We sell to music shops and schools and have nothing for the adult beginner.
We need a full-size acoustic guitar of the dreadnought shape with six steel strings, played unplugged.

1. We expect to sell 20,000 a year. This is a cheap instrument and price decides the sale, but it must be properly playable.
2. It takes stock light string sets, 0.30 to 1.35 mm thick, with ball ends 4 mm in diameter and 3 mm long. They are tuned to E2 A2 D3 G3 B3 E4. They pull up to 133 N each and 800 N together, and stay tight for years.
3. The scale is 640 to 650 mm, the neck is 42 to 45 mm wide at the nut, and at least 12 frets are clear of the body.
4. Strung to pitch, the strings stand no more than 3 mm (bass) and 2.2 mm (treble) above the twelfth fret. The guitar plays in tune up the neck.
5. A dealer can correct a bowed neck in either direction with one hand tool, taking nothing apart.
6. The player changes and tunes strings without tools. The pitch holds when the fingers let go, and one full turn of the fingers takes up no more than 1.5 mm of string.
7. It fits our case, which is 1,100 x 440 x 140 mm inside.
8. It weighs no more than 2.4 kg.
9. It lives in homes and classrooms at 35 to 65% humidity. It must not crack or come unglued in a heated room in winter.
10. The maker is a woodworking shop that also moulds small plastic pieces. It can curve sheet wood in one direction only. It has no instrument makers on the line, so joints must go together without hand fitting.

**Design reasoning**

**What 800 N does to a light box**

The strings set the loads. They pass the saddle about 11 mm above the top, so 800 N x 11 mm gives roughly 9 N m that tries to roll the bridge toward the neck. The same pull bows the neck forward and tries to open the neck joint at the heel. All of this lasts for years, in wood that should be thin enough to sound.

The case and the scale set the size. I take a scale of 645 mm and join the body at fret 14, which is 358 mm from the nut. A 480 mm body, 6 mm of nut and a 151 mm head tilted 14 degrees then make 990 mm. The body is 396 mm wide, and 108 mm deep at the tail against 86 mm at the neck. The bridge pins stand 14 mm above the top, so the whole is 122 mm deep.

**Plates that survive a dry room**

Solid spruce is the classic top. Across the grain it moves about 0.13% for each 1% of moisture, so a 396 mm top that loses 5% wants to shrink some 2.5 mm while its rim is glued fast. That is how tops crack, and solid wood also costs more. I use plywood: 3 mm for the top, 2.5 mm for back and sides. Going to 4 mm all round would add about 0.35 kg and break the mass limit.

The shop curves sheet one way only, so the top is arched across its width to a 9 m radius and the back along its length to 6 m. Both are laser-cut oversize, formed, and trimmed on the closed body. The sides are three veneers, glued together in a hot form. The tightest corner of the outline is 54 mm in radius, which is easy for veneers under 1 mm thick.

**Holding the bridge down**

Ladder bars straight across the top are the simplest bracing. They lie parallel to the axis the bridge rolls about, so the top between them would carry the roll alone. I choose an X of two spruce arms, 8 x 15 mm, crossing 53 mm ahead of the bridge's front edge and passing under its ends. Their tips, 2.3 mm high, are glued into notches in the rim.

Where the arms cross, each loses half its height. One arm is open on its glue face, where the top bridges the gap. The other is open on its free edge and drops from a section modulus of 300 mm³ to about 74. A 3 mm cap, 60 mm long, glued over the gap brings it back to about 290. The weakest place near the load is then the scallop by the bridge, 10.5 mm high, with 147 mm³. If the two arms took the whole 9 N m there alone, the stress would be 9,000 / (2 cos 49°) / 147 = 47 MPa. Spruce breaks at about 70 MPa but bears only some 60% of that for years, or 42 MPa. So the arms need the top, the bridge and its plate to share that load.

Strings tied to the bridge alone would try to peel its glue line. I let the ball ends seat under a maple plate inside the body, so each string pulls plate, top and bridge together. One 3 degree taper runs through all three. It is 4.95 mm wide at its narrowest, and a ball end with rounded edges is 4.72 mm across its corners. The pin only keeps the ball in place, so a thumb can fit it and fingers can pull it out.

**A neck that bolts on**

A glued dovetail is strong but needs a skilled hand to fit it. I use a tenon 20 mm wide in a mortise 21 mm wide, so the neck can be lined up before two M6 bolts pull it home into cross dowels. The strings run about 10.5 mm above the top of the contact face and the lower bolt sits 53 mm below it: 800 x 10.5 / 53 is about 160 N. Tightened to 2 N m, an M6 bolt gives about 1,700 N.

The neck is one piece of mahogany, carved on a CNC router. A spliced head and stacked heel would save timber but add two glue joints. I accept the waste, and saw both end blocks from the off-cut.

For the bow I buy a two-way truss rod, 6 x 11 x 360 mm. A one-way rod could not correct a back-bow. An adjuster at the head would cut into the neck where it is only 15.5 mm thick, so mine faces the soundhole. The 4 mm hex key passes through a 6 mm hole in the cross brace, under a thin flat brace and through the neck block. The hole leaves the 13 x 16 mm cross brace about 72% of its stiffness. A notch open to the glue face would leave about an eighth.

**Where the strings run**

The rosewood fingerboard is 43 mm wide at the nut, with a 400 mm radius and 20 frets of bought wire. Its face falls 0.15 degrees toward the nut, to allow for the neck bowing under tension. Fretting sharpens the thick strings more, so the saddle is slanted to add 5 mm of length on the bass side and 2 mm on the treble.

Nut and saddle are moulded in ABS. At 20,000 a year a mould pays, and the grooves come out right without filing. I buy sealed 15:1 worm tuners. The worm locks itself, and one turn of the button takes up π x 5.75 / 15 = 1.2 mm of the thickest string. Pins, dots, strings, kerfed linings and hardware are bought too.

**Putting it together**

1. Glue the sides to both blocks in a mould, add the tail strip and linings, then true the rim and cut its notches.
2. Brace top and back on the bench and glue them on. The notches locate them.
3. Trim the plates, rout the rebates, glue in the ABS bindings and cut them flush.
4. Press the frets into the loose fingerboard. Lay the rod in the neck and glue the board over it.
5. Lacquer neck and body apart, with glue faces masked.
6. Put the cross dowels in the tenon, drop it into its mortise, bolt it through the soundhole and glue down the fingerboard's end.
7. Glue on the bridge, lined up by two pins. Fit saddle, nut, tuners and strings, and set the neck.

**Check against the brief**

- Volume: the processes suit 20,000 a year, but that is about 80 a working day, and the forms and router hours for it are still to be worked out. Cost: not costed. Price decides the sale, so parts, labour and moulds must be priced first.
- Strings: a stock set fits, with its ball ends passing the 4.95 mm holes. Carrying the load for years is to be tested. I have hand sums only, and slow creep at the scallops is the risk. Before release, the stress there must be worked out with the top's share counted, and the scallops made higher if it comes near 42 MPa, since weaker pieces break sooner.
- Scale, nut width, clear frets: met, at 645 mm (640 to 650), 43 mm (42 to 45) and 14 (at least 12).
- String height: 2.03 mm bass and 1.24 mm treble with the neck straight. I estimate up to 2.75 and 1.96 mm under tension, to be tested. Sanding the saddle underneath lowers it where needed.
- Playing in tune: to be tested. The saddle has 0.05 mm of play in its slot and can lean 0.6 degrees.
- Neck correction: the rod works in both directions and can be reached with nothing taken apart, but only with a long-series key, its leg 100 mm or more. How much bow it takes out is to be tested. The key clears the flat brace by just 0.3 mm, which tolerances can use up, so the brace must be thinned from 2.5 to 2 mm.
- Strings and tuning without tools: met, at 1.2 mm a turn (1.5 allowed) and self-locking.
- Case: met, at 990 x 396 x 122 mm in 1,100 x 440 x 140 mm. The guitar is short for a dreadnought, where 1,000 to 1,040 mm is usual, so the case needs padding at the head.
- Mass: met, about 2.1 kg against 2.4 kg.
- Dry rooms: plywood removes the main cause of cracks. The glue joints are to be tested.
- Shop limits: met on paper, with every plate curved one way and play in the neck joint. The back stays flat across its width.

design.py (build123d, millimetres) builds the pieces and their assembly, and ends with product, the parts list, where each made piece names the folder of its shop programs. Part 1 of 2:

FILE: design.py
"""Six-string dreadnought guitar. X runs across it (treble +), Y from tail to head, Z out of the top; POSE stands it on its tail."""
from functools import cache
from math import asin, atan, cos, degrees, pi, radians, sin, sqrt, tan

from build123d import *

SCALE, FRETS, JOINT_FRET = 645, 20, 14
GLUE, PLAY, FIT = 0.05, 0.05, 0.2  # glue line; play of a close fit; slip fit in wood
UP, DOWN = (Align.CENTER, Align.CENTER, Align.MIN), (Align.CENTER, Align.CENTER, Align.MAX)

# Body
BODY_L, DEPTH_TAIL, DEPTH_NECK = 480, 108, 86
RIM = [(0, 0), (75, 0), (175, 21), (211, 146), (132, 283), (148, 392), (137, 467), (70, BODY_L), (0, BODY_L)]  # corners of the half outline
RIM_R = [350, 90, 165, 130, 220, 54, 250]  # radius at each corner, from the tail
TOP_T, TOP_R = 3, 9000  # arched across its width only
BACK_T, BACK_R = 2.5, 6000  # arched along its length only
SIDE_T, TAIL_STRIP_W = 2.5, 8
BINDING_T, BINDING_H, BINDING_ROUND = 1.5, 5.5, 1  # it lies in a rebate that is routed in the closed body
TRIM_SIDE, TRIM_PLATE = 1.5, 3  # stock on the sides' edges and round top and back, which is routed off after gluing
HOLE_D, HOLE_Y = 100, BODY_L - 145  # its rosette is a printed transfer
LINING_T, LINING_H, LINING_WEB, KERF_W, KERF_PITCH = 5, 14, 0.8, 1.2, 8  # stock kerfed strip, which bends cold on its web
BLOCK_W, NECK_BLOCK_T, TAIL_BLOCK_T = 64, 45, 16
# Bracing
BRACE_W, BRACE_END, BUTT_GAP, SCALLOP_R = 8, 2.3, 0.3, 80
TIP_RUN, RISE_RUN = 26, 50  # a brace's low tip, and its rise to full height
X_Y, X_ANGLE, X_H, X_DIP_H, X_DIP = 250, 49, 15, 10.5, (50, 100, 150)  # crossing, angle to the middle line, scallop by the bridge
CAP_L = 60  # ties the X's lap shut
TONE_H, TONE_DIP_H, TONE_ANGLE, TONE_BARS = 13, 8, 18, [(165, 280), (222, 225)]  # place along the X leg and length
FINGER_L, FINGER_H, FINGER_AT = 68, 6.5, (85, 142)
CROSS_Y, CROSS_W, CROSS_H = 398, 13, 16
FLAT_T, FLAT_W, FLAT_L, FLAT_Y = 2.5, 22, 190, 418  # flat brace under the fingerboard, thin enough for the truss key to pass
SLAT_T, RING_W = 3, 12  # braces round the soundhole
PLATE_T, PLATE_FRONT, PLATE_REAR, PLATE_HALF = 3, 207, 155, 80
BACK_BRACES, BACK_BRACE_W, BACK_BRACE_H, STRIP_W, STRIP_GAP = 4, 7, 18, 25, 0.15
# Neck
NUT_W, JOINT_W, NUT_T = 43, 55, 6
NECK_T_NUT, NECK_T_HEEL = 15.5, 17
HEEL_H, HEEL_TIP, HEEL_SLOPE, HEEL_R, HEEL_W = 85, 27, 11, 46, 34
HEAD_ANGLE, HEAD_L, HEAD_T, FLARE_L, FLARE_R = 14, 151, 14.5, 17, 26
HEAD_W, HEAD_TIP_W, SLAB_FROM = 66, 74, 26
THROAT = [(35, 56, 38), (26, 44, 30), (17, 33, 23), (8, 25, 18)]  # carving under the head: place past the nut, half width, depth
TENON_W, TENON_L, TENON_H, TENON_R = 20, 25, 67, 5
MORTISE_W, MORTISE_L, MORTISE_H, MORTISE_R = TENON_W + 1, TENON_L + 1, 78, 6
BOLT_Z, BOLT_L, BOLT_HOLE, DOWEL_D, DOWEL_IN = (-31, -54), 45, 7, 10, 8  # M6 bolts into cross dowels, tightened to 2 N m
BOLT_WASHER, WAVE_WASHER = (22, 6.6, 2), (12, 6.4, 0.5)  # ISO 7094 on the wood and DIN 137 under the head
ROD_W, ROD_H, ROD_L, ADJUSTER_L = 6, 11, 360, 20  # standard two-way truss rod, with its screw under its bar
TRUSS_W, TRUSS_H, TRUSS_Z, KEY_WAY = ROD_W + 0.4, ROD_H + 0.3, -8.2, 6  # its slot, its axis and the holes for its key (4 mm, long series)
# Fingerboard, nut and strings
BOARD_T, BOARD_R, BOARD_END, BOARD_EASE = 6.5, 400, 12, 0.4  # thickness at the body joint
SET_BACK = 0.15  # degrees by which the board's face falls toward the nut, so that the action is right once the strings bow the neck
FRET_W, FRET_H, TANG_W, TANG_H, SLOT_H, FRET_BEVEL = 2.2, 1.1, 0.6, 1.6, 2, 35  # standard medium fret wire; the tang without its barbs
DOT_FRETS, SIDE_DOT_D, SIDE_DOT_L, SIDE_DOT_Z, SIDE_DOT_PAIR = (5, 7, 9, 12, 15, 17), 2, 3, 2.7, 6.5
FACE_DOT_D, FACE_DOT_L, FACE_DOT_PAIR = 6, 2, 22
NUT_H, NUT_FALL, NUT_SPREAD, NUT_LIFT, NUT_CORE, DRAFT = 7.7, 14, 35.5, 0.2, (37, 2.6, 3.6), 1
GAUGES = [1.35, 1.07, 0.81, 0.61, 0.41, 0.3]  # light set, bass first
BALL_D, BALL_L, BALL_EYE, PULL = 4, 3, 2, 133  # a string's standard ball end, and its pull in newtons
# Bridge
BRIDGE_L, BRIDGE_W, BRIDGE_H, BRIDGE_FRONT, BELLY_FALL = 152, 39, 7.5, 8, 2.5
BELLY_X, BELLY_R = (28, 58), 60
WING_W, WING_H, WING_FROM, WING_R = 29, 3, 42, 25
SADDLE_L, SADDLE_T, SADDLE_SEAT, SADDLE_H, SADDLE_TILT = 72, 3, 3, 11.5, 1.7  # standard 72 x 3 saddle, sanded underneath to set the action
SPREAD, COMP_BASS, COMP_TREBLE = 54, 5, 2  # string spread and added length
PIN_BACK, PIN_D, PIN_L, PIN_TAPER, PIN_HEAD_D, PIN_HEAD_H, PIN_H = 13, 5.7, 24, 3, 7, 6, 6.5  # standard 3 degree pin, with room under its head to wedge deeper
PIN_GRIP, FLUTE_W, FLUTE_H = 0.04, 1.6, 2
STRING_AT, STRING_W, BREAK = 3.6, 2, 35  # slot ahead of each pin hole, and the slope of its ramp to the saddle
# Sealed tuners, for standard 10 mm holes
TUNER_HOLE, TUNER_FIRST, TUNER_PITCH, TUNER_EDGE, TUNER_RATIO = 10, 37, 39.5, 12, 15
MODULE, WORM_D, WORM_TURNS, WHEEL_T = 0.5, 6, 5, 3
CASE_D, CASE_H, CAP_H, WORM_Z, BARREL_D, BARREL_L, EAR, EAR_T = 15, 10, 1.5, -5, 9, 11, (-3, -10.5), 2.5
SHAFT_D, SHAFT_L, BUTTON_W, BUTTON_L, BUTTON_T = 4, 20, 23, 15, 6.5
POST_D, POST_WAIST, POST_H, POST_EYE, WASHER_T, PILOT_D, SCREW_L = 6, 4.4, 10.5, 7, 0.8, 1.4, 10
BUSH_D, BUSH_L, COLLAR_H = 8, 14, 9.5  # the bushing screws into the collar of the case
BUTTON_TURN = [-55, -10, -35, 70, 85, -25]  # each button's angle with its string in tune


def fret(n):
    """How far fret n lies from the nut."""
    return SCALE * (1 - 2 ** (-n / 12))


NUT_Y = BODY_L + fret(JOINT_FRET)
BOARD_Y = NUT_Y - fret(FRETS) - BOARD_END
TAPER = (JOINT_W - NUT_W) / 2 / fret(JOINT_FRET)
SADDLE_Y = NUT_Y - SCALE - (COMP_BASS + COMP_TREBLE) / 2
SADDLE_SLANT = degrees(atan((COMP_BASS - COMP_TREBLE) / SPREAD))
FRONT_Y, REAR_Y = SADDLE_Y + BRIDGE_FRONT, SADDLE_Y + BRIDGE_FRONT - BRIDGE_W
BELLY_Y = SADDLE_Y - PIN_BACK - PIN_HEAD_D / 2
WING_X = WING_FROM + sqrt(WING_R**2 - (WING_R - BRIDGE_H + WING_H) ** 2)
ACROSS = [i / 5 - 0.5 for i in range(6)]
PINS = [(SPREAD * a, SADDLE_Y - PIN_BACK) for a in ACROSS]
REBATE = BINDING_T + GLUE
STACK = BRIDGE_H + TOP_T + PLATE_T
BLOCK_Y = BODY_L - SIDE_T - GLUE - NECK_BLOCK_T
TRUSS_END, TRUSS_L = BODY_L - TENON_L, ROD_L + TRUSS_W
WHEEL_R, LEAD = MODULE * TUNER_RATIO / 2, MODULE * pi
WORM_Y = WHEEL_R + WORM_D / 2
CHORD = Vector(0, BODY_L, DEPTH_TAIL - DEPTH_NECK)
BACK_AXIS = Vector(0, 0, -DEPTH_TAIL) + CHORD / 2 + CHORD.normalized().rotate(Axis.X, 90) * sqrt(BACK_R**2 - CHORD.length**2 / 4)
BAY = (BLOCK_Y - SIDE_T - TAIL_BLOCK_T + BACK_BRACE_W) / (BACK_BRACES + 1)
BACK_BRACE_Y = [SIDE_T + TAIL_BLOCK_T - BACK_BRACE_W / 2 + BAY * (i + 1) for i in range(BACK_BRACES)]
STRIP_Y = [BACK_BRACE_Y[0] + BAY * (i - 0.5) for i in range(BACK_BRACES + 1)]
POSE = Plane((0, 0, 0), x_dir=(0, 1, 0), z_dir=(1, 0, 0)).location
HEAD = Location((0, NUT_Y + NUT_T, 0), (-HEAD_ANGLE, 0, 0))
SADDLE = Location((0, SADDLE_Y, 0), (0, 0, SADDLE_SLANT))


def half_width(y):
    return NUT_W / 2 + (NUT_Y - y) * TAPER


def crown(x, y=BODY_L):
    """Height of the fingerboard's face at x, y."""
    return BOARD_T - (y - BODY_L) * tan(radians(SET_BACK)) - BOARD_R + sqrt(BOARD_R**2 - x * x)


def top_z(x, down=0):
    """Height at x of the arch that lies so far down from the top's outer face."""
    return sqrt((TOP_R - down) ** 2 - x * x) - TOP_R


def back_z(y, up=0):
    """Height at y of the arch that lies so far up from the back's outer face."""
    return BACK_AXIS.Z - sqrt((BACK_R - up) ** 2 - (y - BACK_AXIS.Y) ** 2)


def on_back(y):
    return Location((0, y, back_z(y, BACK_T)), (degrees(asin((y - BACK_AXIS.Y) / (BACK_R - BACK_T))), 0, 0))


def arched(place):
    """A level place, laid against the top's underside."""
    x, _, z = place.position
    return Pos(x, 0, top_z(x, TOP_T + GLUE)) * Rot(0, degrees(asin(x / TOP_R)), 0) * Pos(-x, 0, -z) * place


def under_top(x, y, angle=0):
    return arched(Pos(x, y) * Rot(0, 0, angle) * Rot(180, 0, 0))


def below_top(down):
    with BuildPart() as room:
        with BuildSketch(Plane.XZ.offset(20)):
            with BuildLine():
                arch = ThreePointArc(*[(x, top_z(x, down)) for x in (-BODY_L / 2, 0, BODY_L / 2)])
                Polyline(arch @ 1, (BODY_L / 2, -2 * DEPTH_TAIL), (-BODY_L / 2, -2 * DEPTH_TAIL), arch @ 0)
            make_face()
        extrude(amount=-BODY_L - 40)
    return room.part


def above_back(up):
    with BuildPart() as room:
        with BuildSketch(Plane.YZ):
            with BuildLine():
                arch = ThreePointArc(*[(y, back_z(y, up)) for y in (-10, BODY_L / 2, BODY_L + 10)])
                Polyline(arch @ 1, (BODY_L + 10, 10), (-10, 10), arch @ 0)
            make_face()
        extrude(amount=BODY_L / 2, both=True)
    return room.part


def between(down, up):
    return below_top(down) & above_back(up)


@cache
def outline(inset=0):
    with BuildSketch() as sketch:
        with BuildLine():
            FilletPolyline(*RIM, radius=RIM_R)
            mirror(about=Plane.YZ)
        make_face()
        if inset:
            offset(amount=-inset)
    return sketch.face()


def crossings(place, inset):
    """How far along the X axis of place the outline lies, the crossing behind first."""
    axis = place.x_axis
    start = Vector(axis.position.X, axis.position.Y)
    line = Edge.make_line(start - axis.direction * BODY_L, start + axis.direction * BODY_L)
    points = [p for edge in outline(inset).edges() for p in edge.find_intersection_points(line)]
    return sorted((p - start).dot(axis.direction) for p in points)


def span(place, width):
    """Where the two flanks of a brace at place stop behind the binding: (starts, ends)."""
    flanks = [crossings(place * Pos(0, side * width / 2), REBATE + 2 * GLUE) for side in (-1, 1)]
    return [flank[0] for flank in flanks], [flank[-1] for flank in flanks]


def bow(place):
    """A brace at place follows the top's arch by bow * x**2."""
    return place.x_axis.direction.X**2 / (2 * TOP_R)


X_ARMS = [under_top(0, X_Y, side * X_ANGLE - 90) for side in (1, -1)]  # +X runs down the treble leg, and down the bass leg
CROSS = under_top(0, CROSS_Y)
TONES = [arched(X_ARMS[0] * Pos(at, 0.8 * BRACE_W) * Rot(0, 0, 90 + X_ANGLE - TONE_ANGLE) * Pos(length / 2, 0)) for at, length in TONE_BARS]
FINGERS = [arched(arm * Pos(at, 0) * Rot(0, 0, side * 90) * Pos((BRACE_W + FINGER_L) / 2 + BUTT_GAP, 0)) for arm, side in zip(X_ARMS, (-1, 1)) for at in FINGER_AT]
# The braces whose ends are let into the rim: place, width, bow
TOP_TUCKED = [(arm, BRACE_W, bow(arm)) for arm in X_ARMS] + [(CROSS, CROSS_W, bow(CROSS))]
BACK_TUCKED = [(on_back(y) * Pos(0, 0, GLUE), BACK_BRACE_W, 0) for y in BACK_BRACE_Y]


# ---- Rim
def band(inset, thickness, neck_gap=0, tail_gap=0, side=0):
    """A wall on the outline, deeper than the body; side 1 or -1 gives that half, which stops short of the middle at neck and tail."""
    with BuildPart() as wall:
        with BuildSketch():
            add(outline(inset))
            add(outline(inset + thickness), mode=Mode.SUBTRACT)
            if side:
                with Locations((0, BODY_L)):
                    Rectangle(neck_gap, BODY_L, mode=Mode.SUBTRACT)
                Rectangle(tail_gap, BODY_L, mode=Mode.SUBTRACT)
                split(bisect_by=Plane.YZ, keep=Keep.TOP if side > 0 else Keep.BOTTOM)
        extrude(amount=DEPTH_TAIL + BINDING_H, both=True)
    return wall.part


def seats(braces):
    """The floor of the notch for each end of each brace, and its width."""
    return [(place * Pos(x, 0, curve * x * x) * Rot(0, -degrees(atan(2 * curve * x)), 0) * Pos(0, 0, BRACE_END + GLUE), width + FIT)
            for place, width, curve in braces for x in crossings(place, SIDE_T)]


def notches(braces):
    with BuildPart() as cuts:
        for floor, width in seats(braces):
            with Locations(floor):
                Box(2 * TIP_RUN, width, 2 * BRACE_END, align=DOWN)
    return cuts.part


def side_blank(side, trim):
    return band(0, SIDE_T, MORTISE_W, TAIL_STRIP_W, side) & between(TOP_T + GLUE - trim, BACK_T + GLUE - trim)


def make_side(side):
    """Top and back are glued on its edges; the bindings' rebates leave a lip under each."""
    with BuildPart() as part:
        add(side_blank(side, 0))
        add(band(-1, REBATE + 1) - between(BINDING_H + GLUE, BINDING_H + GLUE), mode=Mode.SUBTRACT)
        add(notches(TOP_TUCKED + BACK_TUCKED), mode=Mode.SUBTRACT)
    return part.part


def lining(side, room, braces):
    """Kerfed strip, clipped into the rim cold, then trued and notched together with the side."""
    gap, root = BLOCK_W + 2 * BUTT_GAP, outline(SIDE_T + GLUE + LINING_WEB).wire()
    steps = [i * KERF_PITCH / root.length for i in range(int(root.length / KERF_PITCH))]
    with BuildPart() as part:
        add(band(SIDE_T + GLUE, LINING_T, gap, gap, side))
        add(room, mode=Mode.INTERSECT)
        add(notches(braces), mode=Mode.SUBTRACT)
        with BuildSketch():
            with Locations(*[Plane(root @ t, x_dir=root % t).location for t in steps if side * (root @ t).X > gap / 2 + KERF_PITCH / 2]):
                Rectangle(KERF_W, LINING_T, align=(Align.CENTER, Align.MIN))
        extrude(amount=-DEPTH_TAIL, mode=Mode.SUBTRACT)
    return part.part


def make_top_lining(side):
    return lining(side, below_top(TOP_T + GLUE) - below_top(TOP_T + LINING_H), TOP_TUCKED)


def make_back_lining(side):
    return lining(side, above_back(BACK_T + GLUE) - above_back(BACK_T + LINING_H), BACK_TUCKED)


def binding(room, gap, flush):
    """Cut to length as it is glued in, with its ends at the neck; its outer edge is rounded where it lies flush, at the height flush(point)."""
    with BuildPart() as part:
        add(band(0, BINDING_T))
        add(room, mode=Mode.INTERSECT)
        outer = part.edges().filter_by(lambda e: outline().wire().distance_to(((e @ 0.5).X, (e @ 0.5).Y)) < GLUE)
        if level := outer.filter_by(lambda e: abs((e @ 0.5).Z - flush(e @ 0.5)) < GLUE):
            fillet(level, BINDING_ROUND)
        with Locations((0, BODY_L)):
            Box(gap, BODY_L, BODY_L, mode=Mode.SUBTRACT)
    return part.part


def make_top_binding(proud=0):
    return binding(below_top(-proud) - below_top(BINDING_H), MORTISE_W, lambda point: top_z(point.X))


def make_back_binding(proud=0):
    return binding(above_back(-proud) - above_back(BINDING_H), FIT, lambda point: back_z(point.Y))


def make_tail_strip():
    with BuildPart() as part:
        with BuildSketch(Plane.XY.offset(-BINDING_H - GLUE)):
            Rectangle(TAIL_STRIP_W, SIDE_T, align=(Align.CENTER, Align.MIN))
        extrude(amount=back_z(0, BINDING_H) + BINDING_H + 2 * GLUE)
    return part.part


def block(y, thickness):
    """An end block from y on, which stands between top and back."""
    top = top_z(BLOCK_W / 2, TOP_T)
    with BuildPart() as part:
        with BuildSketch(Plane.YZ):
            Polygon((y, top), (y, back_z(y, BACK_T)), (y + thickness, back_z(y + thickness, BACK_T)), (y + thickness, top), align=None)
        extrude(amount=BLOCK_W / 2, both=True)
    return part.part


def make_tail_block():
    return block(SIDE_T + GLUE, TAIL_BLOCK_T)


def make_neck_block():
    with BuildPart() as part:
        add(block(BLOCK_Y, NECK_BLOCK_T))
        with BuildSketch(Plane.XZ.offset(-BODY_L)):
            RectangleRounded(MORTISE_W, 2 * MORTISE_H, MORTISE_R)
        extrude(amount=MORTISE_L, mode=Mode.SUBTRACT)
        with BuildSketch(Plane.XZ.offset(-BLOCK_Y)):
            with Locations((0, TRUSS_Z)):
                Circle(KEY_WAY / 2)
            with Locations(*[(0, z) for z in BOLT_Z]):
                Circle(BOLT_HOLE / 2)
        extrude(amount=-NECK_BLOCK_T, mode=Mode.SUBTRACT)
    return part.part


# ---- Top, back and their braces
def pin_radius(depth):
    return PIN_D / 2 - depth * tan(radians(PIN_TAPER / 2))


def pin_holes():
    """One taper through bridge, top and plate, which a ball end passes and by which the pins line the three up for gluing; a slot ahead of it takes the string."""
    with BuildPart() as holes:
        with Locations(*[(x, y, BRIDGE_H) for x, y in PINS]):
            Cone(pin_radius(STACK) - PIN_GRIP / 2, (PIN_D - PIN_GRIP) / 2, STACK, align=DOWN)
        with BuildSketch(Plane.XY.offset(BRIDGE_H)):
            with Locations(*[(x, y + STRING_AT / 2) for x, y in PINS]):
                SlotCenterToCenter(STRING_AT, STRING_W, rotation=90)
        extrude(amount=-STACK)
    return holes.part


def top_plan():
    with BuildSketch() as plan:
        add(outline(REBATE))
        with Locations((0, BODY_L)):
            RectangleRounded(MORTISE_W + 1, 2 * (TENON_L + 4), 4, mode=Mode.SUBTRACT)
    return plan.face()


def make_top():
    with BuildPart() as part:
        extrude(top_plan(), amount=3 * TOP_T, both=True)
        add(below_top(0) - below_top(TOP_T), mode=Mode.INTERSECT)
        with Locations((0, HOLE_Y)):
            Hole(HOLE_D / 2)
        add(pin_holes(), mode=Mode.SUBTRACT)
    return part.part


def make_back():
    with BuildPart() as part:
        extrude(outline(REBATE), amount=DEPTH_TAIL + BINDING_H, dir=(0, 0, -1))
        add(above_back(0) - above_back(BACK_T), mode=Mode.INTERSECT)
    return part.part


def brace(width, rows, curve=0):
    """A brace along X with its glue face on Z = curve * x**2; rows (x, z) are joined by the scallops' radius."""
    start, middle, end = [(x, curve * x * x) for x in (rows[0][0], 0, rows[-1][0])]
    with BuildPart() as part:
        with BuildSketch(Plane.XZ):
            with BuildLine():
                FilletPolyline(*rows, radius=SCALLOP_R)
                Line(rows[-1], end)
                ThreePointArc(end, middle, start) if curve else Line(end, start)
                Line(start, rows[0])
            make_face()
        extrude(amount=width / 2, both=True)
    return part.part


def tipped(start, end, height, curve, middle=()):
    """Rows of a brace that runs out to a low tip at each end."""
    tips = [(x, BRACE_END + curve * x * x) for x in (start, start + TIP_RUN, end - TIP_RUN, end)]
    return [*tips[:2], (start + TIP_RUN + RISE_RUN, height), *middle, (end - TIP_RUN - RISE_RUN, height), *tips[2:]]


def tucked(place, width, curve, height, middle=()):
    """A brace that runs through lining and side at both ends, which are mitred to the rim."""
    starts, ends = span(place, width)
    with BuildPart() as part:
        add(brace(width, tipped(min(starts), max(ends), height, curve, middle), curve))
        with BuildSketch():
            Polygon((starts[0], -width / 2), (ends[0], -width / 2), (ends[1], width / 2), (starts[1], width / 2), align=None)
        extrude(amount=2 * height, both=True, mode=Mode.INTERSECT)
    return part.part


def plain_arm(k):
    return tucked(*TOP_TUCKED[k], X_H, zip(X_DIP, (X_H, X_DIP_H, X_H)))


def lap(k):
    """Where the other arm crosses arm k."""
    return X_ARMS[k].inverse() * X_ARMS[1 - k] * Pos(0, 0, X_H * (1 - k))


def make_x_arm(k):
    """Arm 0 is lapped on its free edge, under the cap; arm 1 on its glue face."""
    with BuildPart() as part:
        add(plain_arm(k))
        with Locations(lap(k)):
            Box(4 * BRACE_W, BRACE_W + GLUE, X_H + GLUE, mode=Mode.SUBTRACT)
    return part.part


def make_tone_bar(k):
    half, curve = TONE_BARS[k][1] / 2, bow(TONES[k])
    return brace(BRACE_W, tipped(-half, half, TONE_H, curve, [(0, TONE_DIP_H)]), curve)


def make_finger_brace():
    return brace(BRACE_W, [(-FINGER_L / 2, FINGER_H), (TIP_RUN - FINGER_L / 2, FINGER_H), (FINGER_L / 2, BRACE_END)])


def plain_cross():
    return tucked(*TOP_TUCKED[2], CROSS_H)


def make_cross_brace():
    with BuildPart() as part:
        add(plain_cross())
        with Locations(Plane.XZ * Pos(0, CROSS.position.Z - TRUSS_Z)):
            Hole(KEY_WAY / 2)
    return part.part


def make_back_brace(k):
    return tucked(*BACK_TUCKED[k], BACK_BRACE_H)


def make_flat_brace():
    with BuildPart() as part:
        with Locations((0, FLAT_Y, -TOP_T - GLUE)):
            Box(FLAT_L, FLAT_W, FLAT_T, align=DOWN)
        add(below_top(TOP_T + GLUE), mode=Mode.INTERSECT)
    return part.part

def make_slat(length, width, mitres=(0, 0)):
    """A flat brace along X from 0, with its ends mitred."""
    a, b = (width / 2 * tan(radians(m)) for m in mitres)
    with BuildPart() as part:
        with BuildSketch():
            Polygon((-a, -width / 2), (length - b, -width / 2), (length + b, width / 2), (a, width / 2), align=None)
        extrude(amount=SLAT_T)
    return part.part


def inside_x(y):
    """Half the free width between the X's arms at y."""
    return abs(y - X_Y) * tan(radians(X_ANGLE)) - (BRACE_W / 2 + BUTT_GAP) / cos(radians(X_ANGLE))


RING_R = HOLE_D / 2 + RING_W / 2 + 1
RING_TOP = CROSS_Y - CROSS_W / 2 - BUTT_GAP
SLATS = {"X cap": (CAP_L, BRACE_W, (0, 0)), "Back strip": (int(BAY - BACK_BRACE_W - 0.5), STRIP_W, (0, 0)),
         "Soundhole brace": (int(RING_TOP - X_Y - (RING_R - inside_x(X_Y)) / tan(radians(X_ANGLE))), RING_W, (0, 90 - X_ANGLE)),
         "Soundhole bar": (int(2 * inside_x(HOLE_Y - RING_R)), RING_W, (X_ANGLE, -X_ANGLE))}


def plate_plan():
    corner = X_Y - (PLATE_HALF - inside_x(X_Y)) / tan(radians(X_ANGLE))
    with BuildSketch() as plan:
        Polygon((0, PLATE_REAR), (PLATE_HALF - RING_W, PLATE_REAR), (PLATE_HALF, corner), (inside_x(PLATE_FRONT), PLATE_FRONT), (0, PLATE_FRONT), align=None)
        mirror(about=Plane.YZ)
    return plan.face()


def make_bridge_plate():
    with BuildPart() as part:
        extrude(plate_plan(), amount=TOP_T + PLATE_T, dir=(0, 0, -1))
        add(below_top(TOP_T + GLUE), mode=Mode.INTERSECT)
        add(pin_holes(), mode=Mode.SUBTRACT)
    return part.part


# ---- Neck
def neck_sections():
    """Ellipses from under the head to past the heel: (centre, crest, half width), with points as (y, z)."""
    slope = radians(HEEL_SLOPE)
    cz = -NECK_T_HEEL - HEEL_R
    cy = BODY_L + HEEL_TIP + (HEEL_H + cz) * tan(slope) + HEEL_R / cos(slope)
    rows = [((NUT_Y + at, 0), (NUT_Y + at, -depth), half) for at, half, depth in THROAT]
    for f in (0, 0.03, 0.08, 0.16, 0.3, 0.5, 0.7, 0.84, 0.93, 1):
        y = NUT_Y + (cy - NUT_Y) * f
        rows.append(((y, 0), (y, -NECK_T_NUT - (NECK_T_HEEL - NECK_T_NUT) * f), half_width(y)))
    for turn in map(radians, range(13, 91 - HEEL_SLOPE, 13)):
        reach = min(-cz / cos(turn), (cy - BODY_L) / sin(turn))
        y, z = cy - reach * sin(turn), cz + reach * cos(turn)
        rows.append(((y, z), (cy - HEEL_R * sin(turn), cz + HEEL_R * cos(turn)), half_width(y) + (JOINT_W - HEEL_W) / 2 * z / HEEL_H))
    (_, z0), (y1, z1), _ = rows[-1]
    for f in (0.33, 0.66, 1):
        z, crest = z0 + (-HEEL_H - 3 - z0) * f, z1 + (-HEEL_H - 3 - z1) * f
        rows.append(((BODY_L, z), (y1 + (crest - z1) * tan(slope), crest), JOINT_W / 2 + (JOINT_W - HEEL_W) / 2 * z / HEEL_H))
    return rows


@cache
def carving():
    with BuildPart() as part:
        for centre, crest, half in neck_sections():
            deep = Vector(0, *crest) - Vector(0, *centre)
            with BuildSketch(Plane((0, *centre), x_dir=(1, 0, 0), z_dir=Vector(1, 0, 0).cross(deep))):
                turns = range(-22, 203, 14)
                arc = Edge.make_spline([Vector(half * cos(radians(a)), deep.length * sin(radians(a))) for a in turns], parameters=list(turns))
                make_face([arc, Edge.make_line(arc @ 1, arc @ 0)])
        loft()
    return part.part


def on_head(y, z):
    point = (HEAD * Pos(0, y, z)).position
    return point.Y, point.Z


def head_half(y):
    return (HEAD_W + (HEAD_TIP_W - HEAD_W) * (y - FLARE_L) / (HEAD_L - FLARE_L)) / 2


# Each tuner's place on the head's back, and its side, by string
TUNERS = [(HEAD * Pos(side * (head_half(y) - TUNER_EDGE), y, -HEAD_T), side)
          for side in (-1, 1) for y in [TUNER_FIRST + TUNER_PITCH * i for i in range(3)][::-side]]


def make_neck():
    with BuildPart() as part:
        add(carving())
        with BuildSketch(Plane.YZ.offset(-HEAD_TIP_W)):  # side view
            with BuildLine():
                Polyline(on_head(FLARE_L, -HEAD_T), on_head(HEAD_L, -HEAD_T), on_head(HEAD_L, 0), on_head(0, 0), (BODY_L, 0), (BODY_L, -HEEL_H), (NUT_Y - FLARE_L, -HEEL_H))
                nape = TangentArc(on_head(FLARE_L, -HEAD_T), (NUT_Y - FLARE_L, -NECK_T_NUT - 2), tangent=Vector(-1, 0).rotate(Axis.Z, -HEAD_ANGLE))
                Line(nape @ 1, (NUT_Y - FLARE_L, -HEEL_H))
            make_face()
        extrude(amount=2 * HEAD_TIP_W, mode=Mode.INTERSECT)
        with Locations(HEAD * Pos(0, HEAD_L)):  # the head's slab, from inside the carving on
            Box(HEAD_TIP_W + 2, HEAD_L - SLAB_FROM, HEAD_T, align=(Align.CENTER, Align.MAX, Align.MAX))
        with BuildSketch(Plane(HEAD)):  # the head's outline
            with BuildLine():
                flare = RadiusArc((NUT_W / 2 + 1.5, -2), (HEAD_W / 2, FLARE_L), FLARE_R)
                Polyline(flare @ 1, (head_half(HEAD_L + 1), HEAD_L + 1), (HEAD_TIP_W, HEAD_L + 1), (HEAD_TIP_W, -FLARE_L), flare @ 0)
            make_face()
            mirror(about=Plane.YZ)
        extrude(amount=2 * HEAD_T, both=True, mode=Mode.SUBTRACT)
        with BuildSketch(Plane.YZ):  # tenon
            Polygon((TRUSS_END, 0), (TRUSS_END, -TENON_H), (BODY_L, -TENON_H), (BODY_L, -MORTISE_H), (BODY_L + 1, -MORTISE_H), (BODY_L + 1, 0), align=None)
            fillet(vertices().sort_by_distance((BODY_L, -TENON_H))[0], TENON_R)
        extrude(amount=TENON_W / 2, both=True)
        with BuildSketch():
            with Locations((0, TRUSS_END)):
                SlotOverall(2 * TRUSS_L, TRUSS_W, rotation=90)
        extrude(amount=-TRUSS_H, mode=Mode.SUBTRACT)
        for z in BOLT_Z:
            with Locations((0, BODY_L - DOWEL_IN, z)):
                Cylinder(DOWEL_D / 2, TENON_W, rotation=(0, 90, 0), mode=Mode.SUBTRACT)
            with Locations(Plane.XZ.offset(-TRUSS_END) * Pos(0, z)):
                Hole(BOLT_HOLE / 2, TENON_L + 3)
        for place, side in TUNERS:
            with Locations(place):
                Cylinder(TUNER_HOLE / 2, HEAD_T, align=UP, mode=Mode.SUBTRACT)
                with Locations((side * EAR[0], EAR[1])):
                    Cylinder(PILOT_D / 2, SCREW_L - 1, align=UP, mode=Mode.SUBTRACT)
    return part.part


def dot_y(n):
    return NUT_Y - (fret(n - 1) + fret(n)) / 2


def pair(n, apart):
    return (-apart / 2, apart / 2) if n == 12 else (0,)


FRET_Y = [NUT_Y - fret(n + 1) for n in range(FRETS)]
FACE_DOTS = [Pos(x, dot_y(n), crown(abs(x) + FACE_DOT_D / 2, dot_y(n))) for n in DOT_FRETS for x in pair(n, FACE_DOT_PAIR)]
SIDE_DOTS = [Plane((-half_width(y), y, SIDE_DOT_Z), z_dir=(-1, TAPER, 0)).location for n in DOT_FRETS for y in [dot_y(n) + d for d in pair(n, SIDE_DOT_PAIR)]]


def board_plan():
    with BuildSketch() as plan:
        Polygon(*[(side * half_width(y), y) for side, y in ((-1, NUT_Y), (-1, BOARD_Y), (1, BOARD_Y), (1, NUT_Y))], align=None)
    return plan.face()


def make_fingerboard():
    with BuildPart() as part:
        extrude(board_plan(), amount=BOARD_T + 1)
        with BuildSketch(Plane(Pos(0, BODY_L, BOARD_T) * Rot(90 - SET_BACK, 0, 0))):
            with Locations((0, -BOARD_R)):
                Circle(BOARD_R)
        extrude(amount=SCALE, both=True, mode=Mode.INTERSECT)
        chamfer(part.faces().sort_by(Axis.Z)[-1].edges().sort_by(SortBy.LENGTH)[-2:], BOARD_EASE)
        with BuildSketch(*[Plane.XZ.offset(-y).shift_origin((0, y, crown(0, y))) for y in FRET_Y]):
            with Locations((0, -BOARD_R)):
                Circle(BOARD_R + 1)
                Circle(BOARD_R - SLOT_H, mode=Mode.SUBTRACT)
        extrude(amount=TANG_W / 2, both=True, mode=Mode.SUBTRACT)
        with Locations(*FACE_DOTS):
            Hole((FACE_DOT_D + 2 * GLUE) / 2, FACE_DOT_L)
        with Locations(*SIDE_DOTS):
            Hole((SIDE_DOT_D + GLUE) / 2, SIDE_DOT_L)
    return part.part


def make_dot(d, length):
    with BuildPart() as part:
        Cylinder(d / 2, length, align=DOWN)
    return part.part


def nut_groove(i):
    """Middle of string i at the nut's front, as (x, z)."""
    x = NUT_SPREAD * ACROSS[i]
    return x, crown(x, NUT_Y) + FRET_H + NUT_LIFT + GAUGES[i] / 2


def make_nut():
    with BuildPart() as part:
        with BuildSketch():
            Rectangle(NUT_W, NUT_T, align=(Align.CENTER, Align.MIN))
        extrude(amount=NUT_H + 1, taper=DRAFT)
        with BuildSketch(Plane(Pos(0, 0, NUT_H) * Rot(90 - NUT_FALL - 4, 0, 0))):
            with Locations((0, -BOARD_R)):
                Circle(BOARD_R)
        extrude(amount=4 * NUT_T, both=True, mode=Mode.INTERSECT)
        for i, gauge in enumerate(GAUGES):
            x, z = nut_groove(i)
            with BuildSketch(Plane(Pos(x, 0, z - gauge / 2) * Rot(90 - NUT_FALL, 0, 0))):
                Polygon((0, -gauge / 2), (NUT_T * tan(radians(30)), NUT_T - gauge / 2), (-NUT_T * tan(radians(30)), NUT_T - gauge / 2), align=None)
                fillet(vertices().sort_by(Axis.Y)[0], gauge / 2)
            extrude(amount=2 * NUT_T, both=True, mode=Mode.SUBTRACT)
        with BuildSketch():
            with Locations((0, NUT_T / 2)):
                SlotOverall(*NUT_CORE[:2])
        extrude(amount=NUT_CORE[2], taper=DRAFT, mode=Mode.SUBTRACT)
        fillet(part.edges(Select.LAST).group_by(Axis.Z)[-1], 0.8)
    return part.part


# ---- Bridge
def bridge_plan():
    with BuildSketch() as plan:
        with BuildLine():
            FilletPolyline((0, REAR_Y), (BELLY_X[0], REAR_Y), (BELLY_X[1], FRONT_Y - WING_W), (BRIDGE_L / 2, FRONT_Y - WING_W), radius=BELLY_R)
            Polyline((BRIDGE_L / 2, FRONT_Y - WING_W), (BRIDGE_L / 2, FRONT_Y), (0, FRONT_Y))
            mirror(about=Plane.YZ)
        make_face()
    return plan.face()


def make_bridge():
    with BuildPart() as part:
        extrude(bridge_plan(), amount=BRIDGE_H, both=True)
        add(below_top(0), mode=Mode.SUBTRACT)
        with BuildSketch(Plane.XZ.offset(-FRONT_Y)):  # wings
            with Locations(*[(side * (WING_X + BRIDGE_L / 4), WING_H + WING_R) for side in (-1, 1)]):
                SlotCenterToCenter(BRIDGE_L / 2, 2 * WING_R)
        extrude(amount=BRIDGE_W, mode=Mode.SUBTRACT)
        with BuildSketch(Plane.YZ):  # the belly falls away behind the pins
            with BuildLine():
                fall = TangentArc((BELLY_Y, BRIDGE_H), (REAR_Y, BRIDGE_H - BELLY_FALL), tangent=(-1, 0))
                Polyline(fall @ 1, (REAR_Y, BRIDGE_H + 1), fall @ 0 + (0, 1), fall @ 0)
            make_face()
        extrude(amount=BRIDGE_L, both=True, mode=Mode.SUBTRACT)
        with BuildSketch(Plane(SADDLE).offset(SADDLE_SEAT)):
            SlotOverall(SADDLE_L + 2 * FIT, SADDLE_T + PLAY)
        extrude(amount=BRIDGE_H, mode=Mode.SUBTRACT)
        add(pin_holes(), mode=Mode.SUBTRACT)
        for x, y in PINS:  # string ramps
            with BuildSketch(Plane.YZ.offset(x)):
                low, high = ((at, ramp(x, at)) for at in (y + STRING_AT, SADDLE_Y))
                Polygon(low, high, (low[0], high[1]), align=None)
            extrude(amount=STRING_W / 2, both=True, mode=Mode.SUBTRACT)
    return part.part


def saddle_top(x):
    return SADDLE_H + crown(x) - BOARD_T - x * tan(radians(SADDLE_TILT))


def ramp(x, y):
    """Height at y of the line that falls from the saddle's crown at x toward its pin."""
    return saddle_top(x) - (SADDLE_Y + x * tan(radians(SADDLE_SLANT)) - y) * tan(radians(BREAK))


def make_saddle():
    with BuildPart() as part:
        with BuildSketch(Plane.XY.offset(SADDLE_SEAT)):
            SlotOverall(SADDLE_L, SADDLE_T)
        extrude(amount=SADDLE_H)
        with BuildSketch(Plane.XZ):
            with BuildLine():
                top = ThreePointArc(*[(x, saddle_top(x)) for x in (-SADDLE_L, 0, SADDLE_L)])
                Polyline(top @ 1, (SADDLE_L, 0), (-SADDLE_L, 0), top @ 0)
            make_face()
        extrude(amount=SADDLE_T, both=True, mode=Mode.INTERSECT)
        fillet(part.faces().sort_by(Axis.Z)[-1].edges(), 0.4 * SADDLE_T)
    return part.part


# ---- Bought parts
def make_bridge_pin():
    ball = PIN_H - PIN_HEAD_H / 2
    with BuildPart() as part:
        with BuildSketch(Plane.XZ):
            Polygon((0, -PIN_L), (pin_radius(PIN_L), -PIN_L), (pin_radius(-ball), ball), (0, ball), align=None)
            with Locations((0, ball)):
                Ellipse(PIN_HEAD_D / 2, PIN_HEAD_H / 2)
            split(bisect_by=Plane.YZ)
        revolve()
        with BuildSketch(Plane.XY.offset(1)):  # flute for the twisted end of the string
            with Locations((0, PIN_D / 2 + FLUTE_H)):
                SlotOverall(4 * FLUTE_H, FLUTE_W, rotation=90)
        extrude(amount=-PIN_L - 1, mode=Mode.SUBTRACT)
    return part.part


def make_tuner_case(side):
    with BuildPart() as part:
        Cylinder(CASE_D / 2, CASE_H, align=DOWN)  # drum of the wheel, and its cap
        Cylinder(CASE_D / 2 - 1, CASE_H + CAP_H, align=DOWN)
        fillet(part.edges().sort_by(Axis.Z)[0], 1)
        with Locations(worm(side) * Pos(0, 0, -CASE_D / 2)):  # barrel of the worm
            Cylinder(BARREL_D / 2, CASE_D / 2 + BARREL_L, align=UP)
        with BuildSketch():
            SlotCenterPoint((0, 0), (side * EAR[0], EAR[1]), 6)
            with Locations((-side * EAR[0], -EAR[1])):
                Circle(4.5, mode=Mode.SUBTRACT)
        extrude(amount=-EAR_T)
        Cylinder(TUNER_HOLE / 2 - PLAY, COLLAR_H, align=UP)
        Cylinder(BUSH_D / 2, HEAD_T, align=UP, mode=Mode.SUBTRACT)
        with Locations(worm(side)):
            Cylinder(WORM_D / 2 + MODULE + 0.1, (WORM_TURNS + 1.5) * LEAD, mode=Mode.SUBTRACT)
            with Locations((0, 0, 1 - CASE_D / 2)):
                Cylinder(SHAFT_D / 2 + PLAY, 2 * BARREL_L, align=UP, mode=Mode.SUBTRACT)
        Cylinder(POST_D / 2 + PLAY, CASE_H - 2, align=DOWN, mode=Mode.SUBTRACT)
        with Locations((0, 0, WORM_Z)):
            Cylinder(WHEEL_R + MODULE + 0.2, WHEEL_T + 2 * PLAY, mode=Mode.SUBTRACT)
        with Locations(Pos(side * EAR[0], EAR[1], -EAR_T) * Rot(180, 0, 0)):
            CounterSinkHole(1.1, 2, EAR_T, 90)
    return part.part


def worm(side):
    return Pos(0, WORM_Y, WORM_Z) * Rot(0, side * 90, 0)


def tooth():
    """A tooth of worm or wheel: it points along X from the pitch line, thinned for backlash."""
    root, tip = (LEAD / 4 - 0.08 - h * MODULE * tan(radians(20)) for h in (-1.4, 0.9))
    return Face(Wire.make_polygon([(-1.4 * MODULE, -root), (0.9 * MODULE, -tip), (0.9 * MODULE, tip), (-1.4 * MODULE, root)]))


def make_tuner_button():
    with BuildPart() as part:
        with BuildSketch(Plane.XZ):
            with Locations((0, SHAFT_L + BUTTON_L / 2)):
                Trapezoid(BUTTON_W, BUTTON_L, 78, rotation=180)
            fillet(vertices(), 4)
        extrude(amount=BUTTON_T, both=True)
        with BuildSketch():
            Ellipse(BUTTON_W * 0.58, BUTTON_T / 2)
        extrude(amount=SHAFT_L + BUTTON_L, mode=Mode.INTERSECT)
        with Locations((0, 0, 1 + PLAY - CASE_D / 2)):
            Cylinder(SHAFT_D / 2, SHAFT_L + CASE_D / 2, align=UP)
        Cylinder(WORM_D / 2 - 1.25 * MODULE, (WORM_TURNS + 1.4) * LEAD)
        with BuildLine():
            turn = Helix(LEAD, LEAD, WORM_D / 2, center=(0, 0, -LEAD / 4))
        with BuildSketch(Plane.XZ):
            with Locations((WORM_D / 2, -LEAD / 4)):
                add(tooth())
        thread = sweep(path=turn, is_frenet=True, mode=Mode.PRIVATE)
        with Locations(*[(0, 0, LEAD * (i - WORM_TURNS // 2)) for i in range(WORM_TURNS)]):
            add(thread)
        with Locations((0, 0, BARREL_L + PLAY)):
            Cone(3.4, 2.8, SHAFT_L - BARREL_L, align=UP)
        with Locations((0, 0, SHAFT_L + BUTTON_L - 1)):  # its screw
            Cylinder(2.2, 1.8, align=UP)
        with Locations((0, 0, SHAFT_L + BUTTON_L + 0.8)):
            Box(3, 0.6, 1.4, mode=Mode.SUBTRACT)
            Box(0.6, 3, 1.4, mode=Mode.SUBTRACT)
    return part.part


def make_tuner_post():
    with BuildPart() as part:
        with Locations((0, 0, 2 + PLAY - CASE_H)):
            Cylinder(POST_D / 2, CASE_H - 2 + HEAD_T + POST_H, align=UP)
        fillet(part.edges().sort_by(Axis.Z)[-1], 1.2)
        with BuildSketch(Plane.XY.offset(WORM_Z)):  # worm wheel
            Circle(WHEEL_R - 1.25 * MODULE)
            with PolarLocations(WHEEL_R, TUNER_RATIO, start_angle=90):
                add(tooth())
        extrude(amount=WHEEL_T / 2, both=True)
        with Locations((0, 0, HEAD_T + POST_EYE - 1)):
            Torus(POST_WAIST / 2 + 3, 3, mode=Mode.SUBTRACT)
        with Locations((0, 0, HEAD_T + POST_EYE)):
            Cylinder(0.9, POST_D, rotation=(90, 0, 0), mode=Mode.SUBTRACT)
    return part.part


def make_tuner_bushing():
    with BuildPart() as part:
        with BuildSketch():
            RegularPolygon(5, 6, major_radius=False)
        extrude(amount=2.5)
        Cylinder(BUSH_D / 2, BUSH_L, align=DOWN)
        Hole(POST_D / 2 + PLAY)
    return part.part


def make_washer(d, bore, thickness):
    with BuildPart() as part:
        Cylinder(d / 2, thickness, align=UP)
        Hole(bore / 2)
    return part.part


def make_wood_screw():
    with BuildPart() as part:
        with BuildSketch(Plane.XZ):
            Polygon((0, 0), (0, -SCREW_L), (0.1, -SCREW_L), (1, 2.4 - SCREW_L), (1, -1), (2, 0), align=None)
        revolve()
    return part.part


def make_bolt():
    with BuildPart() as part:
        Cylinder(5, 6, align=UP)
        Cylinder(3, BOLT_L, align=DOWN)
        with BuildSketch(Plane.XY.offset(6)):
            RegularPolygon(2.5, 6, major_radius=False)
        extrude(amount=-3.3, mode=Mode.SUBTRACT)
    return part.part


def make_cross_dowel():
    with BuildPart() as part:
        Cylinder(DOWEL_D / 2 - PLAY, TENON_W, rotation=(0, 90, 0))
        with Locations((-TENON_W / 2, 0)):  # slot to turn it into line with the bolt
            Box(3, DOWEL_D, 1.2, mode=Mode.SUBTRACT)
        Cylinder(3, DOWEL_D, rotation=(90, 0, 0), mode=Mode.SUBTRACT)
    return part.part


def make_truss_bar():
    with BuildPart() as part:
        with BuildSketch(Plane.YZ):
            with Locations((ADJUSTER_L, GLUE - TRUSS_H)):
                Rectangle(ROD_L - ADJUSTER_L, ROD_H, align=Align.MIN)
            with Locations((ADJUSTER_L + 12, GLUE - TRUSS_H)):
                Rectangle(ROD_L - ADJUSTER_L - 24, ROD_H - 3, align=Align.MIN, mode=Mode.SUBTRACT)
        extrude(amount=ROD_W / 2, both=True)
        with Locations(Plane.XZ * Pos(0, TRUSS_Z)):
            Cylinder(2.4 + PLAY, ROD_L, align=DOWN, mode=Mode.SUBTRACT)
    return part.part


def make_truss_screw():
    with BuildPart() as part:
        with Locations(Plane.XZ):
            Cylinder(2.4, ROD_L - 1, align=DOWN)
            Cylinder(3, ADJUSTER_L - PLAY, align=DOWN)
        with BuildSketch(Plane.XZ):
            RegularPolygon(2, 6, major_radius=False)  # for a 4 mm hexagon key
        extrude(amount=-8, mode=Mode.SUBTRACT)
    return part.part


def make_fret(n):
    """Pressed in over length, then trimmed flush and bevelled with the board's edge."""
    half = half_width(FRET_Y[n - 1])
    with BuildPart() as part:
        with BuildSketch(Plane.YZ):
            Circle(FRET_W / 2)
            split(bisect_by=Plane.XZ, keep=Keep.BOTTOM)
            Rectangle(TANG_W, TANG_H, align=(Align.CENTER, Align.MAX))
        revolve(axis=Axis((0, 0, -BOARD_R), (0, 1, 0)))
        with BuildSketch(Plane.XZ):
            with Locations((0, crown(half) - BOARD_T - BOARD_EASE / tan(radians(FRET_BEVEL)))):
                Rectangle(2 * half, SLOT_H, align=(Align.CENTER, Align.MAX))
                Trapezoid(2 * half, 2 * SLOT_H, 90 - FRET_BEVEL, align=(Align.CENTER, Align.MIN))
        extrude(amount=FRET_W, both=True, mode=Mode.INTERSECT)
    return part.part

def make_ball_end():
    with BuildPart() as part:
        Cylinder(BALL_D / 2, BALL_L, rotation=(0, 90, 0))
        fillet(part.edges().filter_by(GeomType.CIRCLE), 0.35)
        Torus(BALL_D / 2 + 0.2, 0.7, rotation=(0, 90, 0), mode=Mode.SUBTRACT)  # groove for the string's loop
        Cylinder(BALL_EYE / 2, BALL_L, rotation=(0, 90, 0), mode=Mode.SUBTRACT)
    return part.part


BALL_AT = pin_radius(STACK + BALL_D / 2) + BALL_D / 2  # the pin keeps it under the plate, at the tip of the slot
BALLS = [Pos(x, y + BALL_AT, -TOP_T - PLATE_T - BALL_D / 2) for x, y in PINS]
BOLTS = [Plane.XZ.offset(-BLOCK_Y).location * Pos(0, z) for z in BOLT_Z]


def world(place):
    return list((POSE * place).position)


def way(place, z=1):
    return list((POSE * place).z_axis.direction * z)


def string(i):
    """String i: from its ball up its slot and ramp, over saddle and nut, twice round its post and into the eye."""
    r, (x, y), (nut_x, nut_z), (post, side) = GAUGES[i] / 2, PINS[i], nut_groove(i), TUNERS[i]
    rise, wrap = y + STRING_AT + STRING_W / 2 - r, POST_WAIST / 2 + r
    coil = [post * Rot(0, 0, -side * 90 * k) * Pos(-side * wrap, 0, HEAD_T + POST_EYE - 2.2 + k / 4) for k in range(8)]
    corners = [POSE * p for p in (BALLS[i], Pos(x, rise, -TOP_T - PLATE_T), Pos(x, rise, ramp(x, rise + r) + r), SADDLE * Pos(x, -SADDLE_T / 3, saddle_top(x) + r),
                                  Pos(nut_x, NUT_Y, nut_z), Pos(nut_x, NUT_Y + NUT_T, nut_z - NUT_T * tan(radians(NUT_FALL))), coil[0])]
    through = []
    for a, b in zip(corners, corners[1:]):
        run = (b.position - a.position).normalized()
        through += [["guitar", list(p), list(run)] for p in (a.position + run / 2, b.position - run / 2)]
    through += [[f"post {i + 1}", world(p), list((POSE * p).y_axis.direction)] for p in coil[1:]]
    return {"d": GAUGES[i], "finish": "brass" if i < 4 else "steel", "through": through + [[f"post {i + 1}", world(post * Pos(0, 0, HEAD_T + POST_EYE)), list((POSE * post).y_axis.direction)]]}


def copies(name, count=1):
    return [f"{name}-{n + 1}" for n in range(count)]


def made(material, finish, *names):
    return {name: {"folder": name.lower().replace(" ", "_"), "material": material, "finish": finish} for name in names}


def glued(to, *names):
    return [[name, to, "glue"] for name in names]


def put(names, come_from, travel=40):
    return [{"put": [name] if isinstance(name, str) else name, "from": come_from, "travel": travel} for name in names]


if __name__ == "__main__":
    finger, strip, ring = make_finger_brace(), *(make_slat(*SLATS[name]) for name in ("Back strip", "Soundhole brace"))
    frets = [POSE * Pos(0, y, crown(0, y)) * make_fret(n + 1) for n, y in enumerate(FRET_Y)]
    back_braces = [POSE * place * make_back_brace(k) for k, (place, _, _) in enumerate(BACK_TUCKED)]
    side_dot, face_dot, pin, ball = make_dot(SIDE_DOT_D, SIDE_DOT_L), make_dot(FACE_DOT_D, FACE_DOT_L), make_bridge_pin(), make_ball_end()
    cases, button, post, bushing = {side: make_tuner_case(side) for side in (-1, 1)}, make_tuner_button(), make_tuner_post(), make_tuner_bushing()
    tuner_washer, screw = make_washer(14, BUSH_D + 0.2, WASHER_T), make_wood_screw()
    bolt, washer, wave, dowel = make_bolt(), make_washer(*BOLT_WASHER), make_washer(*WAVE_WASHER), make_cross_dowel()
    assembly = Compound(children=[
        POSE * make_neck_block(),  # Neck block-1
        POSE * make_tail_block(),  # Tail block-1
        POSE * make_side(-1),  # Bass side-1
        POSE * make_side(1),  # Treble side-1
        POSE * make_tail_strip(),  # Tail strip-1
        POSE * make_top_lining(-1),  # Bass top lining-1
        POSE * make_top_lining(1),  # Treble top lining-1
        POSE * make_back_lining(-1),  # Bass back lining-1
        POSE * make_back_lining(1),  # Treble back lining-1
        POSE * make_top(),  # Top-1
        POSE * X_ARMS[0] * make_x_arm(0),  # X brace under-1
        POSE * X_ARMS[1] * make_x_arm(1),  # X brace over-1
        POSE * X_ARMS[0] * Pos(-CAP_L / 2, 0, X_H) * make_slat(*SLATS["X cap"]),  # X cap-1
        POSE * make_bridge_plate(),  # Bridge plate-1
        POSE * TONES[0] * make_tone_bar(0),  # Long tone bar-1
        POSE * TONES[1] * make_tone_bar(1),  # Short tone bar-1
        *[POSE * place * finger for place in FINGERS],  # Finger brace
        POSE * CROSS * make_cross_brace(),  # Cross brace-1
        POSE * make_flat_brace(),  # Flat brace-1
        POSE * under_top(RING_R, RING_TOP, -90) * ring,  # Soundhole brace-1
        POSE * under_top(-RING_R, RING_TOP, -90) * Pos(0, 0, SLAT_T) * Rot(180, 0, 0) * ring,  # Soundhole brace-2
        POSE * under_top(0, HOLE_Y - RING_R) * Pos(-SLATS["Soundhole bar"][0] / 2, 0) * make_slat(*SLATS["Soundhole bar"]),  # Soundhole bar-1
        POSE * make_back(),  # Back-1
        back_braces[0],  # Back brace 1-1
        back_braces[1],  # Back brace 2-1
        back_braces[2],  # Back brace 3-1
        back_braces[3],  # Back brace 4-1
        *[POSE * on_back(y) * Rot(0, 0, 90) * Pos(-SLATS["Back strip"][0] / 2, 0, STRIP_GAP) * strip for y in STRIP_Y],  # Back strip
        POSE * make_top_binding(),  # Top binding-1
        POSE * make_back_binding(),  # Back binding-1
        POSE * make_neck(),  # Neck-1
        POSE * Pos(0, TRUSS_END) * make_truss_bar(),  # Truss rod bar-1
        POSE * Pos(0, TRUSS_END, TRUSS_Z) * make_truss_screw(),  # Truss rod screw-1
        POSE * make_fingerboard(),  # Fingerboard-1
        *[POSE * place * side_dot for place in SIDE_DOTS],  # Side dot
        *[POSE * place * face_dot for place in FACE_DOTS],  # Face dot
        frets[0],  # Fret 1-1
        frets[1],  # Fret 2-1
        frets[2],  # Fret 3-1
        frets[3],  # Fret 4-1
        frets[4],  # Fret 5-1
        frets[5],  # Fret 6-1
        frets[6],  # Fret 7-1
        frets[7],  # Fret 8-1
        frets[8],  # Fret 9-1
        frets[9],  # Fret 10-1
        frets[10],  # Fret 11-1
        frets[11],  # Fret 12-1
        frets[12],  # Fret 13-1
        frets[13],  # Fret 14-1
        frets[14],  # Fret 15-1
        frets[15],  # Fret 16-1
        frets[16],  # Fret 17-1
        frets[17],  # Fret 18-1
        frets[18],  # Fret 19-1
        frets[19],  # Fret 20-1
        *[POSE * Pos(0, BODY_L - DOWEL_IN, z) * dowel for z in BOLT_Z],  # Cross dowel
        *[POSE * place * washer for place in BOLTS],  # Neck washer
        *[POSE * place * Pos(0, 0, BOLT_WASHER[2]) * wave for place in BOLTS],  # Wave washer
        *[POSE * place * Pos(0, 0, BOLT_WASHER[2] + WAVE_WASHER[2]) * bolt for place in BOLTS],  # Neck bolt
        POSE * Pos(0, NUT_Y) * make_nut(),  # Nut-1
        POSE * make_bridge(),  # Bridge-1
        POSE * SADDLE * make_saddle(),  # Saddle-1
        *[POSE * Pos(x, y, BRIDGE_H) * pin for x, y in PINS],  # Bridge pin
        *[POSE * place * ball for place in BALLS],  # Ball end
        *[POSE * place * cases[side] for place, side in TUNERS[:3]],  # Bass tuner
        *[POSE * place * cases[side] for place, side in TUNERS[3:]],  # Treble tuner
        *[POSE * place * worm(side) * Rot(0, 0, turn) * button for (place, side), turn in zip(TUNERS, BUTTON_TURN)],  # Tuner button
        *[POSE * place * Rot(0, 0, side * turn / TUNER_RATIO) * post for (place, side), turn in zip(TUNERS, BUTTON_TURN)],  # Tuner post
        *[POSE * place * Pos(0, 0, HEAD_T) * tuner_washer for place, _ in TUNERS],  # Tuner washer
        *[POSE * place * Pos(0, 0, HEAD_T + WASHER_T) * bushing for place, _ in TUNERS],  # Tuner bushing
        *[POSE * place * Pos(side * EAR[0], EAR[1], -EAR_T) * Rot(180, 0, 0) * screw for place, side in TUNERS],  # Tuner screw
    ])

    FRONT, REAR, HEADWARD, TAILWARD, BASS, TREBLE = [1, 0, 0], [-1, 0, 0], [0, 0, 1], [0, 0, -1], [0, -1, 0], [0, 1, 0]
    SIX, TUNER, TRUSS = range(1, 7), "sealed guitar tuner 15:1 for a 10 mm hole", f"two-way truss rod {ROD_W} x {ROD_H} x {ROD_L}, 4 mm hexagon"
    fret_names = [f"Fret {n + 1}" for n in range(FRETS)]
    back_brace_names = [f"Back brace {n + 1}" for n in range(BACK_BRACES)]
    blocks, sides = ["Neck block-1", "Tail block-1"], ["Bass side-1", "Treble side-1"]
    top_linings, back_linings = ([f"{side} {edge} lining-1" for side in ("Bass", "Treble")] for edge in ("top", "back"))
    top_bracing = ["X brace under-1", "X brace over-1", "Bridge plate-1", "Long tone bar-1", "Short tone bar-1", *copies("Finger brace", 4), "Cross brace-1",
                   "Flat brace-1", *copies("Soundhole brace", 2), "Soundhole bar-1"]
    back_bracing = [f"{name}-1" for name in back_brace_names] + copies("Back strip", BACK_BRACES + 1)
    x_arms = top_bracing[:2]
    tuners = copies("Bass tuner", 3) + copies("Treble tuner", 3)
    by_soundhole = [[0, 0, HOLE_Y - 15 - BLOCK_Y], [120, 0, 0]]
    product = {
        "name": "Dreadnought acoustic guitar",
        "yearly": 20000,
        "pieces": {
            **made("plywood", "beech", "Top"),
            **made("plywood", "mahogany", "Back", "Bass side", "Treble side"),
            **made("mahogany", "mahogany", "Neck", "Neck block", "Tail block"),
            **made("spruce", "spruce", "X brace under", "X brace over", "Long tone bar", "Short tone bar", "Finger brace", "Cross brace", "Flat brace", *SLATS, *back_brace_names),
            **made("maple", "maple", "Bridge plate"),
            **made("rosewood", "rosewood", "Fingerboard", "Bridge"),
            **made("ABS", "black plastic", "Top binding", "Back binding", "Tail strip"),
            **made("ABS", "#efe6d0 plastic", "Nut", "Saddle"),
            **{name[:-2]: {"bought": f"kerfed guitar lining {LINING_T} x {LINING_H}, cut to length for the {name[:-9].lower()} edge", "material": "mahogany", "finish": "mahogany"}
               for name in top_linings + back_linings},
            "Bridge pin": {"bought": f"slotted bridge pin {PIN_D}, {PIN_TAPER} degree taper", "material": "ABS", "finish": "black plastic"},
            "Side dot": {"bought": f"side marker dot {SIDE_DOT_D} x {SIDE_DOT_L}", "material": "ABS", "finish": "#efe6d0 plastic"},

            "Face dot": {"bought": f"inlay dot {FACE_DOT_D} x {FACE_DOT_L}", "material": "ABS", "finish": "#efe6d0 plastic"},
